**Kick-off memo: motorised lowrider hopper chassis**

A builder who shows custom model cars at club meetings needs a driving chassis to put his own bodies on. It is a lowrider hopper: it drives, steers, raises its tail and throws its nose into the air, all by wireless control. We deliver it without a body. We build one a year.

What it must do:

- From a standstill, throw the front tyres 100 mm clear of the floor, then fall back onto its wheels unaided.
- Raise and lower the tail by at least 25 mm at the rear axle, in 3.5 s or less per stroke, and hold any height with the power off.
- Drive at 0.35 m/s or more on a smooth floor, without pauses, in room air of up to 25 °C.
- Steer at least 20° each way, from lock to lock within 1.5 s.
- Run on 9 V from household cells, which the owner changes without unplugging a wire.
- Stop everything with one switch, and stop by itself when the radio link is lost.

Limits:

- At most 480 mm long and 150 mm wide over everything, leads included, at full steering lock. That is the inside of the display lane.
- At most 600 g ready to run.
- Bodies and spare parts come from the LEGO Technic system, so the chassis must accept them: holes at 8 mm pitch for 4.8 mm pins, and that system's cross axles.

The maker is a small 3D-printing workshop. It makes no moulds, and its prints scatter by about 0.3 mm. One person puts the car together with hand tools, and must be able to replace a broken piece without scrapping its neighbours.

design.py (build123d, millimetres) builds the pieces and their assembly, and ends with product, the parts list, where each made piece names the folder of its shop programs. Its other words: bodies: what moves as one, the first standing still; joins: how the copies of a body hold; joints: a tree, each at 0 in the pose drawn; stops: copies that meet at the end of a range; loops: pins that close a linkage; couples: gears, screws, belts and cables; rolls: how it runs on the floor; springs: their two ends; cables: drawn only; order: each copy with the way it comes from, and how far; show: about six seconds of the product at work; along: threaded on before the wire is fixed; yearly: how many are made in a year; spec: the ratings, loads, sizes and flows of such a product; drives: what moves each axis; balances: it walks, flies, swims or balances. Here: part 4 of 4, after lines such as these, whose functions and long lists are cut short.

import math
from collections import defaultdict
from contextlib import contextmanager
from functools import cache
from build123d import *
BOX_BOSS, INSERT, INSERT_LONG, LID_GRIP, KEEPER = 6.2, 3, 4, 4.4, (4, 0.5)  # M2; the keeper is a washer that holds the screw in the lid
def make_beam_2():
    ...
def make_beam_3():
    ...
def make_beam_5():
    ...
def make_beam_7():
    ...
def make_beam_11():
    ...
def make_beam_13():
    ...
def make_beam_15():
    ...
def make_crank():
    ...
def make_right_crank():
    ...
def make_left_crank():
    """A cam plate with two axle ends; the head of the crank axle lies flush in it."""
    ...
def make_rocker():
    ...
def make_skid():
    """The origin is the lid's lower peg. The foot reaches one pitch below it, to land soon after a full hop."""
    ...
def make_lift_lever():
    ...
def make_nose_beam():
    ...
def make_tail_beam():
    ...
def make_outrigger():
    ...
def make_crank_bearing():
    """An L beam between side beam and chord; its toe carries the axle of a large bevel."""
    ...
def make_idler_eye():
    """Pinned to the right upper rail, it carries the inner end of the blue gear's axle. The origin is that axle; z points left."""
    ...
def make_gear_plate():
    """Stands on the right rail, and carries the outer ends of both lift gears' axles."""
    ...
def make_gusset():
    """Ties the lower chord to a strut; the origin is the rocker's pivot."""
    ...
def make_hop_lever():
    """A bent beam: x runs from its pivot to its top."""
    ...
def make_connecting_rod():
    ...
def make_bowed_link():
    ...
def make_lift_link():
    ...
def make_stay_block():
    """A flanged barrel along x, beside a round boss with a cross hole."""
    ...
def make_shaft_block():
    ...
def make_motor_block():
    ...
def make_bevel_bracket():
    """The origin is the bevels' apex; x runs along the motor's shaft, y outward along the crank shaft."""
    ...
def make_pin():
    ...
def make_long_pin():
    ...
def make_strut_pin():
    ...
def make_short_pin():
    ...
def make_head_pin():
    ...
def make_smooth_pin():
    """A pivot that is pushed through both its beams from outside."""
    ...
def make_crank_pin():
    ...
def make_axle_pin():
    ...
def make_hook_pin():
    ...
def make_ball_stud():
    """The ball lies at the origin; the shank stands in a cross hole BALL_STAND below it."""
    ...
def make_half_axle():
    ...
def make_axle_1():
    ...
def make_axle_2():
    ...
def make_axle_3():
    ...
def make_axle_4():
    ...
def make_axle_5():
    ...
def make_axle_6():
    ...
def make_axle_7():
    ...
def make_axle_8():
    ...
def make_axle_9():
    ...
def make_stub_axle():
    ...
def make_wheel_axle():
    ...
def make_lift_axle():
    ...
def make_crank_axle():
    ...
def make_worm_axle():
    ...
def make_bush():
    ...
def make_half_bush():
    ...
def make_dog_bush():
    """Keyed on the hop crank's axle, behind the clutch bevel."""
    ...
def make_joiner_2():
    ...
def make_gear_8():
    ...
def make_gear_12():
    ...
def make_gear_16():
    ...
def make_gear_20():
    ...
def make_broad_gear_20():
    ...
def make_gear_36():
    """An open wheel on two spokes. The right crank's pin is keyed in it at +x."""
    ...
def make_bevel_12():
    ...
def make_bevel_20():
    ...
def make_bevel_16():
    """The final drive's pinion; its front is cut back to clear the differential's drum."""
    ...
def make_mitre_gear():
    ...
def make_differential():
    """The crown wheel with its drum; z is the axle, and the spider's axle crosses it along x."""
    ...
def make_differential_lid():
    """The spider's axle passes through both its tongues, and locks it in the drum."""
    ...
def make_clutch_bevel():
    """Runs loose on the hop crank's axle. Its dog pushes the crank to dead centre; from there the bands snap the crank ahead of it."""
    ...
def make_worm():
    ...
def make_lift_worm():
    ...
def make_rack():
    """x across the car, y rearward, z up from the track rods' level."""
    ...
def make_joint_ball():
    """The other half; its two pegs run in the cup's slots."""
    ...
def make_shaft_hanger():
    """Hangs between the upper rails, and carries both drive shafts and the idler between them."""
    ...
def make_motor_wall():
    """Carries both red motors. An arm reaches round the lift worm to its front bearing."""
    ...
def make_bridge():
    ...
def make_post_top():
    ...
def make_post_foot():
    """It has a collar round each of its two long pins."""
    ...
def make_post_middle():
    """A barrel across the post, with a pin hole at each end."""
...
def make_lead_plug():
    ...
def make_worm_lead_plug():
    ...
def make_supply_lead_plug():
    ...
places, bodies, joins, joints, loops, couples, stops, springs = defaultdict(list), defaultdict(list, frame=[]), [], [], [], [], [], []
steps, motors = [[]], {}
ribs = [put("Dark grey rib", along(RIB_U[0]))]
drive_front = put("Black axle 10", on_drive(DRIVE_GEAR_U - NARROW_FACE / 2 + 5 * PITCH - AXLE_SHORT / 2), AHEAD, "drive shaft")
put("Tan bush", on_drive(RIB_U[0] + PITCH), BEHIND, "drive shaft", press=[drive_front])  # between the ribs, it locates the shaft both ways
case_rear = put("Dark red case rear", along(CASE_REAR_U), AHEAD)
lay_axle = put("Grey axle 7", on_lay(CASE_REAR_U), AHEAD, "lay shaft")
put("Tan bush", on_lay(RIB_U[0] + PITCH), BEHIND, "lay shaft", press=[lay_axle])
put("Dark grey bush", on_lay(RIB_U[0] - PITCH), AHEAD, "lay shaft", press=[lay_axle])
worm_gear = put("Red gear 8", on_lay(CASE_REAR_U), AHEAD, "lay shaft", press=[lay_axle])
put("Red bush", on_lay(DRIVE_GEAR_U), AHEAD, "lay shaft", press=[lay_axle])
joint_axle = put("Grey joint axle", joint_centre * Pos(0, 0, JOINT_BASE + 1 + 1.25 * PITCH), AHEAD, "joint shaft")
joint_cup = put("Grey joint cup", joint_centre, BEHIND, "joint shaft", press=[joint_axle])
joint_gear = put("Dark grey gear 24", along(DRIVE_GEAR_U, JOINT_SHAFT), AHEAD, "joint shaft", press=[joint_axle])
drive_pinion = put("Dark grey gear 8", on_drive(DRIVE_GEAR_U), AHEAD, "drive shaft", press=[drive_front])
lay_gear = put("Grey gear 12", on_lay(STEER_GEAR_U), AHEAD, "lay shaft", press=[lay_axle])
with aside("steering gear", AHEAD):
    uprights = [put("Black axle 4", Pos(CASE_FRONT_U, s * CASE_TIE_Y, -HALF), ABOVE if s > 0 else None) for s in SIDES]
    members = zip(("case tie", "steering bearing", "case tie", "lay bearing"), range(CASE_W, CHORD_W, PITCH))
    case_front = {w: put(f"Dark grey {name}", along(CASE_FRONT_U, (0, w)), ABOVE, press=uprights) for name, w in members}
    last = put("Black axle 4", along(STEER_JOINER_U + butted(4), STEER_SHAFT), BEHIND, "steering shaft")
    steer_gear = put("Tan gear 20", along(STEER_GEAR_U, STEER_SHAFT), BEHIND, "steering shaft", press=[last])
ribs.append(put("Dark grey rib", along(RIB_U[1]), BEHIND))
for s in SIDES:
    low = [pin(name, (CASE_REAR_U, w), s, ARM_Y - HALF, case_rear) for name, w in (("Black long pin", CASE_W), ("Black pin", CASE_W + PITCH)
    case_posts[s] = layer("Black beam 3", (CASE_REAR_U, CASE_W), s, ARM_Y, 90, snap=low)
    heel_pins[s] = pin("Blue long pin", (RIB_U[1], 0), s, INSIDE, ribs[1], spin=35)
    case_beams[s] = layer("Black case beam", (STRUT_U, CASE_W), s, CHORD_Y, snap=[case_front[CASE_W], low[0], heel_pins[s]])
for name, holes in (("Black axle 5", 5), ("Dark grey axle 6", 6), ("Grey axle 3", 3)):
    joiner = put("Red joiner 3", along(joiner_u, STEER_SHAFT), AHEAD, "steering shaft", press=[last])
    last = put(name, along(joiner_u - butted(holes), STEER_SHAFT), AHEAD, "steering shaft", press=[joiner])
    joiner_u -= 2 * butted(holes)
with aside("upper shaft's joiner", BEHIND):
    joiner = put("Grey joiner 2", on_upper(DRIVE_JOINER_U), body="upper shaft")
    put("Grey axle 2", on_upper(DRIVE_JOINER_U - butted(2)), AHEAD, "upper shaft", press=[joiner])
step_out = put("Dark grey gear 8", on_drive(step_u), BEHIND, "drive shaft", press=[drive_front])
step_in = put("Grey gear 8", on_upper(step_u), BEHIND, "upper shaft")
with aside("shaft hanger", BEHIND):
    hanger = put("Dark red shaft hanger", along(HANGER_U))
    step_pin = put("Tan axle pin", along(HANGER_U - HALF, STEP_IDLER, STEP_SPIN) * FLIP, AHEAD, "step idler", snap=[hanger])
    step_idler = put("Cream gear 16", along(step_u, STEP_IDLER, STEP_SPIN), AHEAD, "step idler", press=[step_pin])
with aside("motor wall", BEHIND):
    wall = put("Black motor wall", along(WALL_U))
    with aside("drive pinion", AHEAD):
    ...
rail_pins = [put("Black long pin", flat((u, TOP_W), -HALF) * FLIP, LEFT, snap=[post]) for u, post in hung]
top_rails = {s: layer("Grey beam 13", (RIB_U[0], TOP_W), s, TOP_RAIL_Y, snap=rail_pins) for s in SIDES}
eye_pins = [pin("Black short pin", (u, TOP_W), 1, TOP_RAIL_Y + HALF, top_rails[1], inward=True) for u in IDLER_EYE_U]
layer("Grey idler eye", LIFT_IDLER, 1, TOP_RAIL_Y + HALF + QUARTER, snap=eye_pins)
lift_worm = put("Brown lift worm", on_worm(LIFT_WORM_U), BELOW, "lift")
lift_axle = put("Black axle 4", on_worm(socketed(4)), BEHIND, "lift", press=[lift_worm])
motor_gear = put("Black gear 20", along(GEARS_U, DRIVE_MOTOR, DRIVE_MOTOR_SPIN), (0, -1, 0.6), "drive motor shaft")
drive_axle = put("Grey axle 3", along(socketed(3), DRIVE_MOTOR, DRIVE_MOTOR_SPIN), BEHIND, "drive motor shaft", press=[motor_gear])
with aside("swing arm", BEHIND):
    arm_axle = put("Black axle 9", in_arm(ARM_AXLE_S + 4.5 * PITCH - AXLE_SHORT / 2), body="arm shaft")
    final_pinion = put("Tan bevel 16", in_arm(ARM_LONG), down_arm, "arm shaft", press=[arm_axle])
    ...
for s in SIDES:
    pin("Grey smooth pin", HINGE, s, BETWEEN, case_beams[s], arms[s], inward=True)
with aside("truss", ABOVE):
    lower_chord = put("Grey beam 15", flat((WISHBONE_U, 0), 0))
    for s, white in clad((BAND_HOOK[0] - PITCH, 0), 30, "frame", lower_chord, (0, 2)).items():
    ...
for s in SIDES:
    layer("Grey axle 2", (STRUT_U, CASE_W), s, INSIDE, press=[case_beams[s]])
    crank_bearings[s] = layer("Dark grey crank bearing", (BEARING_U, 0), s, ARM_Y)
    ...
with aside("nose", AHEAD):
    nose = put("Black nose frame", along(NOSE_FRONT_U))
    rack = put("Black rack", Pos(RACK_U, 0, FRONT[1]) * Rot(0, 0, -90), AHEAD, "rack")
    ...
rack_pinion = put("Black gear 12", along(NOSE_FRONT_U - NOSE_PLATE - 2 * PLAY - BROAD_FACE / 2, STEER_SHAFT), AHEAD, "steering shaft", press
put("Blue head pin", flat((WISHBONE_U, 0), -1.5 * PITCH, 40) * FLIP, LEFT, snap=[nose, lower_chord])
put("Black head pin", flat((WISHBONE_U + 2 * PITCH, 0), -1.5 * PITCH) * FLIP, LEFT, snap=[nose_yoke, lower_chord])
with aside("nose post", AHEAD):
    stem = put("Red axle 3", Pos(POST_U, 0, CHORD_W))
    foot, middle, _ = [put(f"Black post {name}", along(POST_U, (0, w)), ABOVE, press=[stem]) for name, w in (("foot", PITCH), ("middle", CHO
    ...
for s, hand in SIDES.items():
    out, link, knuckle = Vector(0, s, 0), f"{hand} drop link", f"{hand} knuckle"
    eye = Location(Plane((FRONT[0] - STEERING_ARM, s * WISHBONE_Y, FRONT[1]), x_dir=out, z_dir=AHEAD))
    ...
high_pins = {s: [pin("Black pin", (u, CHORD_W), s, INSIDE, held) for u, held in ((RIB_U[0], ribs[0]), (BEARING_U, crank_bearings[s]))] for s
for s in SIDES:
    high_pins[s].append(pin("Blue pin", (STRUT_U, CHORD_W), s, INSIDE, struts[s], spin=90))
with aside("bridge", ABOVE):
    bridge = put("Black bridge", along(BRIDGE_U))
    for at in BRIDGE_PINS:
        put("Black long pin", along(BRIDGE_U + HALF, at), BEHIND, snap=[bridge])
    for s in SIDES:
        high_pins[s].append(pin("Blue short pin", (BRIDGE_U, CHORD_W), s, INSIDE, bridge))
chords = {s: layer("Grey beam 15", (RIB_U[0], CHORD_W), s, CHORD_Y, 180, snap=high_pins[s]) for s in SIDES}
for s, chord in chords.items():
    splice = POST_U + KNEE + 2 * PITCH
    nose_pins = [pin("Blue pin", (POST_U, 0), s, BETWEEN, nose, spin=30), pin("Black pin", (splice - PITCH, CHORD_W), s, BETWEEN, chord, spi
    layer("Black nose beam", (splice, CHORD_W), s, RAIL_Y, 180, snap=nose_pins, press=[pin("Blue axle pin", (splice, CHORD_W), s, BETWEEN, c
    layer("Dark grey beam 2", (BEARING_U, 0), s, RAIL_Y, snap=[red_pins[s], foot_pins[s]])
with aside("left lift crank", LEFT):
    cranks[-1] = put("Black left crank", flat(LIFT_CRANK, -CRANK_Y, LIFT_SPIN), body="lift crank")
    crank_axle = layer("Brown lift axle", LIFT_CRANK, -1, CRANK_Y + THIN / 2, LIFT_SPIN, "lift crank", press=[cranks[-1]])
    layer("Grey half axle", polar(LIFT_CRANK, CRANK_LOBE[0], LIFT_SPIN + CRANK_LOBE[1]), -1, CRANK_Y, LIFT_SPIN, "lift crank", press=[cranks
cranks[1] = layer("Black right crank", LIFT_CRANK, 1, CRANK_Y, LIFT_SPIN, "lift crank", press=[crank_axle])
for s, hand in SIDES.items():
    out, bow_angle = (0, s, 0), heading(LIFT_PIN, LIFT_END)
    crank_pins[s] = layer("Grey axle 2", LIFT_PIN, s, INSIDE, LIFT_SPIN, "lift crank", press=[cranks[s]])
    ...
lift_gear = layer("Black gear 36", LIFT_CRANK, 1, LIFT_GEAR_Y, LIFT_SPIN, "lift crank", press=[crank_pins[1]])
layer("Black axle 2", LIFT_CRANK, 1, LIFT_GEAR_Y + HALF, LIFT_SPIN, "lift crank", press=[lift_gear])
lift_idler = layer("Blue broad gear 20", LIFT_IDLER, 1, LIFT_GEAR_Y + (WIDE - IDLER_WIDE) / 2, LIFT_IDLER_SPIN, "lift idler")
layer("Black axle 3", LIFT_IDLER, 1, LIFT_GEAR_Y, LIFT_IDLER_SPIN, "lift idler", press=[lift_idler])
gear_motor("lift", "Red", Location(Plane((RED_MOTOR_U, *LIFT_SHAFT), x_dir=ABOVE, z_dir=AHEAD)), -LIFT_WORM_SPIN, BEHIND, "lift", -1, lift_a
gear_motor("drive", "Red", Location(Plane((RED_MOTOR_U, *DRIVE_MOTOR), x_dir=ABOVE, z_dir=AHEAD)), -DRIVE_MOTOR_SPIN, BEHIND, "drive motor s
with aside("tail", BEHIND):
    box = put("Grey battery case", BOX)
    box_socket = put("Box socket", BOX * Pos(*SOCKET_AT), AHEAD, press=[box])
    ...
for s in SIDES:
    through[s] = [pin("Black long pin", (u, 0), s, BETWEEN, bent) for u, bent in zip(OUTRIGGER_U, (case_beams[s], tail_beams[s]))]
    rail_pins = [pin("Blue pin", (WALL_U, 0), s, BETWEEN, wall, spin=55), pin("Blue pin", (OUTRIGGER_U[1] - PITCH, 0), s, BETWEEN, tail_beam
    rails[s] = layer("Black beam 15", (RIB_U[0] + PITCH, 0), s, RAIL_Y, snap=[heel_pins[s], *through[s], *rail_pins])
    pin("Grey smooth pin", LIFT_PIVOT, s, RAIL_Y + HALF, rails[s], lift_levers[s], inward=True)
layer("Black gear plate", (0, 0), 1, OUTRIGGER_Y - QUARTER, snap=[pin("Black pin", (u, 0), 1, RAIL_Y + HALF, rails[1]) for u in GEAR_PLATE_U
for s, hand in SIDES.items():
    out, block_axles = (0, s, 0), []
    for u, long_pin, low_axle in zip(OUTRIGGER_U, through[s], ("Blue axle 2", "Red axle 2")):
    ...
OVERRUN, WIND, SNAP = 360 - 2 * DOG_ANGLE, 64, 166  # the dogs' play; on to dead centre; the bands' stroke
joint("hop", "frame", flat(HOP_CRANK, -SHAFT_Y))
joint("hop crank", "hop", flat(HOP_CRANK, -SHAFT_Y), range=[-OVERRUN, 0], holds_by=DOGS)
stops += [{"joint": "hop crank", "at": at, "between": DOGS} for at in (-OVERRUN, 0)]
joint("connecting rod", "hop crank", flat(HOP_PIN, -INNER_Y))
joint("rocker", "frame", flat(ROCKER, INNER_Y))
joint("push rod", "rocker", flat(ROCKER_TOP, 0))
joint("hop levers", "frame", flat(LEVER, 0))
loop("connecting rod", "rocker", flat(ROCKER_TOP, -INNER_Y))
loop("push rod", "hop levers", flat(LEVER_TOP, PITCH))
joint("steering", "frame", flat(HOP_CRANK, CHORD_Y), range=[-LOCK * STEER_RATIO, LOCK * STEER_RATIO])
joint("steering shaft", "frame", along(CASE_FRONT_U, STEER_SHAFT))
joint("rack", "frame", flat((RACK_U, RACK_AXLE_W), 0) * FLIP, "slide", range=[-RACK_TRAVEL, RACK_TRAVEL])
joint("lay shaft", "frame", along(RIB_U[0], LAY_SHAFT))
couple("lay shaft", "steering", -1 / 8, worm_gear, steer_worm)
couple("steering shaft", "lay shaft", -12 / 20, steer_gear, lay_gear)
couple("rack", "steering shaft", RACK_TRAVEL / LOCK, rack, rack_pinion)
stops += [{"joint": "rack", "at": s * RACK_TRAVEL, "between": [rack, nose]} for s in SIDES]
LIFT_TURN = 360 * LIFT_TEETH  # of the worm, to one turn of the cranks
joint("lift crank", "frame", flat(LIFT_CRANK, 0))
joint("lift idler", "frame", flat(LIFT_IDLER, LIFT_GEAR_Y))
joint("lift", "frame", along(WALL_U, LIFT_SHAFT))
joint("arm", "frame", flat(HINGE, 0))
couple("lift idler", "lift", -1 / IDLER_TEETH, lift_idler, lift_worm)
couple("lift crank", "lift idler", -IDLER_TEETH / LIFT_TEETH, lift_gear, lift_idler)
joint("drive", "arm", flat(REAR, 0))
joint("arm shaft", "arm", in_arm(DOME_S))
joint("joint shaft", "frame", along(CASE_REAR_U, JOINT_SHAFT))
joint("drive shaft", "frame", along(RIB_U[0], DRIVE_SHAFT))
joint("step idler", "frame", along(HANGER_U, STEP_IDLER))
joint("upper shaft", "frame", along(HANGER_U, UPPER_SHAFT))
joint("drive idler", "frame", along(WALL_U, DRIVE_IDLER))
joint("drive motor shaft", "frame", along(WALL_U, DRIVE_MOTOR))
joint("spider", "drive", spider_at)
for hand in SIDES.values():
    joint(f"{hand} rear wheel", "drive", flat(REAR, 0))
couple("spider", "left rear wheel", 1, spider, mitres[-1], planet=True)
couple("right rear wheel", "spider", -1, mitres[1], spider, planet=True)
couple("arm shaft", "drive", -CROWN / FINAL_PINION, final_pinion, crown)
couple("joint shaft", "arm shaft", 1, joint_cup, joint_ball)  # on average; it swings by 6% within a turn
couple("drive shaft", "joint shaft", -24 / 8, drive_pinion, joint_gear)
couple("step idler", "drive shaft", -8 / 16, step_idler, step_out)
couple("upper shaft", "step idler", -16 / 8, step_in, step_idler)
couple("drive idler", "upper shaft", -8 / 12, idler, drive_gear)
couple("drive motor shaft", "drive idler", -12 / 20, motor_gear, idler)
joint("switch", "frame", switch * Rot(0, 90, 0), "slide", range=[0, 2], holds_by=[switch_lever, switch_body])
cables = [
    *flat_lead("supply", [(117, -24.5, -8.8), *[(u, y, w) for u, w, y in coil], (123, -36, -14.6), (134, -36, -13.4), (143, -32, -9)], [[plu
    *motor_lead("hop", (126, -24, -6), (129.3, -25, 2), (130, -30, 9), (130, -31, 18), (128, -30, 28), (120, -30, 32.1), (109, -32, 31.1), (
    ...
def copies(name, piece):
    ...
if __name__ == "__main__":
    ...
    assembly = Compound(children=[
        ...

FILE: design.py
        *copies("Black axle 5", make_axle_5()),  # Black axle 5
        *copies("Dark grey axle 6", make_axle_6()),  # Dark grey axle 6
        *copies("Grey axle 3", make_axle_3()),  # Grey axle 3
        *copies("Grey joiner 2", make_joiner_2()),  # Grey joiner 2
        *copies("Grey axle 2", make_axle_2()),  # Grey axle 2
        *copies("Grey gear 8", make_gear_8()),  # Grey gear 8
        *copies("Dark red shaft hanger", make_shaft_hanger()),  # Dark red shaft hanger
        *copies("Tan axle pin", make_axle_pin()),  # Tan axle pin
        *copies("Cream gear 16", make_gear_16()),  # Cream gear 16
        *copies("Black motor wall", make_motor_wall()),  # Black motor wall
        *copies("Grey axle 8", make_axle_8()),  # Grey axle 8
        *copies("Grey half bush", make_half_bush()),  # Grey half bush
        *copies("Black gear 12", make_gear_12()),  # Black gear 12
        *copies("Grey beam 13", make_beam_13()),  # Grey beam 13
        *copies("Black short pin", make_short_pin()),  # Black short pin
        *copies("Grey idler eye", make_idler_eye()),  # Grey idler eye
        *copies("Brown lift worm", make_lift_worm()),  # Brown lift worm
        *copies("Black gear 20", make_gear_20()),  # Black gear 20
        *copies("Black axle 9", make_axle_9()),  # Black axle 9
        *copies("Tan bevel 16", make_bevel_16()),  # Tan bevel 16
        *copies("Red bearing block", make_bearing_block()),  # Red bearing block
        *copies("Red differential", make_differential()),  # Red differential
        *copies("Tan mitre gear", make_mitre_gear()),  # Tan mitre gear
        *copies("Red differential lid", make_differential_lid()),  # Red differential lid
        *copies("Black axle 3", make_axle_3()),  # Black axle 3
        *copies("Grey dome", make_dome()),  # Grey dome
        *copies("Black arm brace", make_arm_brace()),  # Black arm brace
        *copies("Grey joint ball", make_joint_ball()),  # Grey joint ball
        *copies("Red axle cheek", make_axle_cheek()),  # Red axle cheek
        *copies("Black axle pin", make_axle_pin()),  # Black axle pin
        *copies("Red beam 11", make_beam_11()),  # Red beam 11
        *copies("Grey stub axle", make_stub_axle()),  # Grey stub axle
        *copies("Red axle 3", make_axle_3()),  # Red axle 3
        *copies("Red stay block", make_stay_block()),  # Red stay block
        *copies("Red axle 2", make_axle_2()),  # Red axle 2
        *copies("Black joiner 2", make_joiner_2()),  # Black joiner 2
        *copies("Black axle 2", make_axle_2()),  # Black axle 2
        *copies("Grey smooth pin", make_smooth_pin()),  # Grey smooth pin
        *copies("Grey beam 15", make_beam_15()),  # Grey beam 15
        *copies("White beam 3", make_beam_3()),  # White beam 3
        *copies("Red hook pin", make_hook_pin()),  # Red hook pin
        *copies("Grey beam 11", make_beam_11()),  # Grey beam 11
        *copies("Black rocker", make_rocker()),  # Black rocker
        *copies("Black connecting rod", make_connecting_rod()),  # Black connecting rod
        *copies("Grey axle 1", make_axle_1()),  # Grey axle 1
        *copies("Grey crank pin", make_crank_pin()),  # Grey crank pin
        *copies("Black crank", make_crank()),  # Black crank
        *copies("Black half bush", make_half_bush()),  # Black half bush
        *copies("Grey axle 4", make_axle_4()),  # Grey axle 4
        *copies("Black gusset", make_gusset()),  # Black gusset
        *copies("Black beam 5", make_beam_5()),  # Black beam 5
        *copies("Blue strut pin", make_strut_pin()),  # Blue strut pin
        *copies("Grey bush", make_bush()),  # Grey bush
        *copies("Grey hop lever", make_hop_lever()),  # Grey hop lever
        *copies("Black ball stud", make_ball_stud()),  # Black ball stud
        *copies("Dark grey crank bearing", make_crank_bearing()),  # Dark grey crank bearing
        *copies("Red long pin", make_long_pin()),  # Red long pin
        *copies("Black beam 7", make_beam_7()),  # Black beam 7
        *copies("Black nose frame", make_nose_frame()),  # Black nose frame
        *copies("Black rack", make_rack()),  # Black rack
        *copies("Black axle 7", make_axle_7()),  # Black axle 7
        *copies("Black knuckle", make_knuckle()),  # Black knuckle
        *copies("Brown wheel axle", make_wheel_axle()),  # Brown wheel axle
        *copies("Black lower wishbone", make_lower_wishbone()),  # Black lower wishbone
        *copies("Black upper wishbone", make_upper_wishbone()),  # Black upper wishbone
        *copies("Black nose yoke", make_nose_yoke()),  # Black nose yoke
        *copies("Blue head pin", make_head_pin()),  # Blue head pin
        *copies("Black head pin", make_head_pin()),  # Black head pin
        *copies("Black post foot", make_post_foot()),  # Black post foot
        *copies("Black post middle", make_post_middle()),  # Black post middle
        *copies("Black post top", make_post_top()),  # Black post top
        *copies("Black track rod", make_track_rod()),  # Black track rod
        *copies("Dark grey drop link", make_drop_link()),  # Dark grey drop link
        *copies("Band", make_band()),  # Band
        *copies("Blue pin", make_pin()),  # Blue pin
        *copies("Black bridge", make_bridge()),  # Black bridge
        *copies("Blue short pin", make_short_pin()),  # Blue short pin
        *copies("Blue axle pin", make_axle_pin()),  # Blue axle pin
        *copies("Black nose beam", make_nose_beam()),  # Black nose beam
        *copies("Dark grey beam 2", make_beam_2()),  # Dark grey beam 2
        *copies("Black left crank", make_left_crank()),  # Black left crank
        *copies("Brown lift axle", make_lift_axle()),  # Brown lift axle
        *copies("Grey half axle", make_half_axle()),  # Grey half axle
        *copies("Black right crank", make_right_crank()),  # Black right crank
        *copies("Black bowed link", make_bowed_link()),  # Black bowed link
        *copies("Black bush", make_bush()),  # Black bush
        *copies("Black lift link", make_lift_link()),  # Black lift link
        *copies("Black lift lever", make_lift_lever()),  # Black lift lever
        *copies("Dark red lift lever", make_lift_lever()),  # Dark red lift lever
        *copies("Black gear 36", make_gear_36()),  # Black gear 36
        *copies("Blue broad gear 20", make_broad_gear_20()),  # Blue broad gear 20
        *copies("Red motor base", make_motor_base()),  # Red motor base
        *copies("Orange output carrier", make_output_carrier()),  # Orange output carrier
        *copies("White planet", make_planet()),  # White planet
        *copies("Orange sun carrier", make_sun_carrier()),  # Orange sun carrier
        *copies("White ring gear", make_ring_gear()),  # White ring gear
        *copies("Can motor", make_can()),  # Can motor
        *copies("Motor shaft", make_can_shaft()),  # Motor shaft
        *copies("Pinion", make_pinion()),  # Pinion
        *copies("Thermistor", make_thermistor()),  # Thermistor
        *copies("Red motor cover", make_motor_cover()),  # Red motor cover
        *copies("Screw", make_screw()),  # Screw
        *copies("Grey battery case", make_battery_case()),  # Grey battery case
        *copies("Box socket", make_box_socket()),  # Box socket
        *copies("Insert", make_insert()),  # Insert
        *copies("Floor contact", make_floor_contact()),  # Floor contact
        *copies("Switch board", make_switch_board()),  # Switch board
        *copies("Switch", make_switch_body()),  # Switch
        *copies("Switch lever", make_switch_lever()),  # Switch lever
        *copies("Black cell holder", make_cell_holder()),  # Black cell holder
        *copies("Spring contact", make_spring_contact()),  # Spring contact
        *copies("Button contact", make_button_contact()),  # Button contact
        *copies("Double contact", make_double_contact()),  # Double contact
        *copies("Left double contact", make_left_double_contact()),  # Left double contact
        *copies("Cell", make_cell()),  # Cell
        *copies("Dark grey battery lid", make_battery_lid()),  # Dark grey battery lid
        *copies("Red axle 1", make_axle_1()),  # Red axle 1
        *copies("Blue axle 1", make_axle_1()),  # Blue axle 1
        *copies("Grey skid", make_skid()),  # Grey skid
        *copies("Captive screw", make_captive_screw()),  # Captive screw
        *copies("Keeper", make_keeper()),  # Keeper
        *copies("Plug", make_plug()),  # Plug
        *copies("Grey receiver tray", make_receiver_tray()),  # Grey receiver tray
        *copies("Receiver board", make_receiver_board()),  # Receiver board
        *copies("Supply lead socket", make_supply_lead_socket()),  # Supply lead socket
        *copies("Lead socket", make_lead_socket()),  # Lead socket
        *copies("Worm lead socket", make_worm_lead_socket()),  # Worm lead socket
        *copies("Grey receiver lid", make_receiver_lid()),  # Grey receiver lid
        *copies("Lid screw", make_lid_screw()),  # Lid screw
        *copies("Supply lead plug", make_supply_lead_plug()),  # Supply lead plug
        *copies("Lead plug", make_lead_plug()),  # Lead plug
        *copies("Worm lead plug", make_worm_lead_plug()),  # Worm lead plug
        *copies("Black tail beam", make_tail_beam()),  # Black tail beam
        *copies("Red axle 7", make_axle_7()),  # Red axle 7
        *copies("Black beam 15", make_beam_15()),  # Black beam 15
        *copies("Black gear plate", make_gear_plate()),  # Black gear plate
        *copies("Black outrigger", make_outrigger()),  # Black outrigger
        *copies("Blue axle 2", make_axle_2()),  # Blue axle 2
        *copies("Black bevel bracket", make_bevel_bracket()),  # Black bevel bracket
        *copies("Tan bevel 12", make_bevel_12()),  # Tan bevel 12
        *copies("Grey crank axle", make_crank_axle()),  # Grey crank axle
        *copies("Tan clutch bevel", make_clutch_bevel()),  # Tan clutch bevel
        *copies("Grey dog bush", make_dog_bush()),  # Grey dog bush
        *copies("Black shaft block", make_shaft_block()),  # Black shaft block
        *copies("Orange joiner 2", make_joiner_2()),  # Orange joiner 2
        *copies("Black motor block", make_motor_block()),  # Black motor block
        *copies("Dark grey motor base", make_motor_base()),  # Dark grey motor base
        *copies("White hop planet", make_hop_planet()),  # White hop planet
        *copies("Orange hop sun carrier", make_hop_sun_carrier()),  # Orange hop sun carrier
        *copies("White hop ring gear", make_hop_ring_gear()),  # White hop ring gear
        *copies("Hop pinion", make_hop_pinion()),  # Hop pinion
        *copies("Grey motor cover", make_motor_cover()),  # Grey motor cover
        *copies("Red lead block", make_lead_block()),  # Red lead block
        *copies("White rim", make_rim()),  # White rim
        *copies("Black tyre", make_tyre()),  # Black tyre
        *copies("Black dish", make_dish()),  # Black dish
        *copies("Grey worm", make_worm()),  # Grey worm
        *copies("Grey worm axle", make_worm_axle()),  # Grey worm axle
        *copies("Tan bevel 20", make_bevel_20()),  # Tan bevel 20
    ])

COLOURS = {
    "Black": "#18181a", "Grey": "#a3a5a6", "Dark grey": "#55585a", "White": "#f2f1ec", "Red": "#c4281b", "Dark red": "#6e1616",
    "Blue": "#1c58b8", "Tan": "#dcc68f", "Orange": "#f08a1c", "Brown": "#6a4030", "Cream": "#dcd8bc",
}
AXLE_NUMBERS = {2: 32062, 3: 4519, 4: 3705, 5: 32073, 6: 3706, 7: 44294, 8: 3707, 9: 60485, 10: 3737}
CATALOGUE = {  # the system's standard elements, with their grams
    "pin": ("friction pin 2780", 0.16),
    "long pin": ("long friction pin 6558", 0.25),
    "short pin": ("three-quarter pin 32002", 0.13),
    "axle pin": ("axle pin 3749", 0.22),
    "hook pin": ("tow ball pin 6628", 0.25),
    "wheel axle": ("axle 3 with stop 24316", 0.45),
    "lift axle": ("axle 4 with stop 87083", 0.6),
    "bush": ("bush 3713", 0.14),
    "half bush": ("half bush 32123", 0.09),
    "joiner 2": ("axle joiner 59443", 0.4),
    "joiner 3": ("long axle joiner 26287", 0.7),
    **{f"axle {holes}": (f"axle {holes} {number}", round(0.145 * holes, 2)) for holes, number in AXLE_NUMBERS.items()},
}


def material_of(folder):
    """The motors' fine gears sit on the warm can and its shaft, and are printed in GEAR_RESIN; all else is sintered nylon."""
    return "resin" if folder.endswith(("ring_gear", "sun_carrier")) else "PA12"


def element(name):
    colour = next(colour for colour in COLOURS if name.startswith(colour + " "))
    kind, finish = name[len(colour) + 1 :], f"{COLOURS[colour]} plastic"
    if kind in CATALOGUE:
        return {"bought": f"LEGO Technic {CATALOGUE[kind][0]}", "material": "acetal (POM)", "finish": finish, "grams": CATALOGUE[kind][1]}
    folder = kind.replace(" ", "_")
    return {"folder": folder, "material": material_of(folder), "finish": finish}


CAN_MOTOR, SLIDE_SWITCH = "dc motor 130 size 9 V 0.7 A stall, suppressed with 100 nF", "slide switch SPDT right-angle 30 V 0.3 A"
CONTACT = {"material": "spring steel", "finish": "nickel", "flexible": True}
OTHERS = {
    "Can motor": {"bought": CAN_MOTOR, "material": "steel", "finish": "zinc steel", "grams": 16.6},
    "Motor shaft": {"bought": CAN_MOTOR, "material": "steel", "finish": "steel", "grams": 0.2},
    "Pinion": {"bought": "motor pinion module 0.4, 12 teeth, 2 mm bore", "material": "brass", "finish": "brass", "grams": 0.34},
    "Hop pinion": {"bought": "motor pinion module 0.4, 9 teeth, 2 mm bore", "material": "brass", "finish": "brass", "grams": 0.16},
    "White planet": {"bought": "spur gear module 0.4, 15 teeth, 2.5 mm bore", "material": "acetal (POM)", "finish": "white plastic", "grams": 0.09},
    "White hop planet": {"bought": "spur gear module 0.4, 18 teeth, 2.5 mm bore", "material": "acetal (POM)", "finish": "white plastic", "grams": 0.14},
    "Black tyre": {"bought": "LEGO tyre 43.2 x 14, 56898", "material": "TPE", "finish": "#2a2a2c rubber", "grams": 6.5},
    "Thermistor": {"bought": "PTC resettable fuse RXEF075, radial disc, 72 V, holds 0.75 A cold and 0.3 A at 85 C, 0.3 ohm", "material": "PA6", "finish": "yellow plastic", "grams": 0.35},
    "Screw": {"bought": "TAPPING 2.2x6.5"},
    "Lid screw": {"bought": "TAPPING 2.2x9.5"},
    "Captive screw": {"bought": "ISO7045 M2x8"},
    "Keeper": {"bought": "retaining washer for a captive M2 screw", "material": "PA6", "finish": "white plastic", "grams": 0.005, "threads": [{"male": False, "d": 2, "pitch": 0.4, "from": [0, 0, 0], "to": [0, 0, KEEPER[1]]}]},
    "Insert": {"bought": "INSERT M2x4"},
    "Band": {"bought": "silicone band 35 x 2 x 1.6 (inside diameter, wall, width), 50 Shore A", "material": "silicone", "finish": "#2a62c8 rubber", "grams": 0.6},
    "Cell": {"bought": "CELL AAA", "grams": 11.5},
    "Double contact": {"bought": "AAA battery clip contact, double, spring on the right, 5.5 long free", "grams": 0.9, **CONTACT},
    "Left double contact": {"bought": "AAA battery clip contact, double, spring on the left, 5.5 long free", "grams": 0.9, **CONTACT},
    "Spring contact": {"bought": "AAA battery clip contact with flag, spring 5.5 long free", "grams": 0.5, **CONTACT},
    "Button contact": {"bought": "AAA battery clip contact with flag and button", "grams": 0.4, **CONTACT},
    "Floor contact": {"bought": "battery spring contact with solder tab, 8 long free", "grams": 0.2, **CONTACT},
    "Switch": {"bought": SLIDE_SWITCH, "material": "steel", "finish": "nickel", "grams": 0.37},
    "Switch lever": {"bought": SLIDE_SWITCH, "material": "acetal (POM)", "finish": "orange plastic", "grams": 0.04},
    "Box socket": {"bought": "keyed panel socket 2-pole 3 A for a stacking plug", "material": "PA6", "finish": "black plastic", "grams": 0.4},
    "Plug": {"bought": "keyed stacking plug 2-pole 3 A on flat lead", "material": "ABS", "finish": "#18181a plastic", "grams": 2},
    **{f"{name} socket": {"bought": f"JST S{poles}B-PH-K socket, {poles}-pole 2 A", "material": "PA6", "finish": "white plastic", "grams": 0.075 * poles} for poles, name in PORT_NAMES.items()},
    **{f"{name} plug": {"bought": f"JST PHR-{poles} plug, {poles}-pole 2 A", "material": "PA6", "finish": "white plastic", "grams": 0.05 * poles} for poles, name in PORT_NAMES.items()},
    "Switch board": {"folder": "switch_board", "material": "FR4", "finish": "green"},
    "Receiver board": {"folder": "receiver_board", "material": "FR4", "finish": "green"},
}

product = {
    "name": "LEGO lowrider hopper chassis",
    "yearly": 1,
    "pieces": {name: OTHERS.get(name) or element(name) for name in places},
    "bodies": dict(bodies),
    "joins": joins,
    "joints": joints,
    "stops": stops,
    "loops": loops,
    "couples": couples,
    "springs": springs,
    "cables": cables,
    "order": steps[0],
    "drives": [
        {"joint": "hop", "by": motors["hop"]["by"], "rated": 0.07, "peak": 0.18, "speed": 800},
        {"joint": "steering", "by": motors["steer"]["by"], "rated": 0.02, "peak": 0.02, "speed": 1500},  # at the worm; 0.2 N m at the kingpins
        {"joint": "lift", "by": motors["lift"]["by"], "rated": 0.025, "peak": 0.025, "speed": 2600},  # at the worm; 1.4 N m at the arm
        {"joint": "drive", "by": motors["drive"]["by"], "rated": 0.04, "peak": 0.095, "speed": 1150},
    ],
    "balances": True,
    "rolls": {"along": [1, 0, 0], "wheels": [["drive", "Black tyre-2"], ["drive", "Black tyre-4"]], "driven_by": "drive"},
    "show": [
        {"move": {"hop": -WIND, "hop crank": 0}, "seconds": 0.4},
        {"move": {"hop": -WIND, "hop crank": -SNAP}, "seconds": 0.12, "steady": True},
        {"move": {"hop": -WIND - SNAP, "hop crank": 0}, "seconds": 0.35, "steady": True},
        {"move": {"hop": -WIND - 360, "hop crank": 0}, "seconds": 0.5, "steady": True},
        {"move": {"hop": -WIND - 360, "hop crank": -SNAP}, "seconds": 0.12, "steady": True},
        {"move": {"hop": -WIND - SNAP - 360, "hop crank": 0}, "seconds": 0.35, "steady": True},
        {"move": {"hop": -720, "hop crank": 0}, "seconds": 0.4},
        {"move": {"steering": 720, "lift": LIFT_TURN / 4, "drive": 120}, "seconds": 1.3},
        {"move": {"steering": -720, "lift": LIFT_TURN / 2, "drive": 240}, "seconds": 1.3},
        {"move": {"steering": 0, "lift": LIFT_TURN, "drive": 0}, "seconds": 2.6},
    ],
    "spec": {"grams": 490, "volts": 9},
}
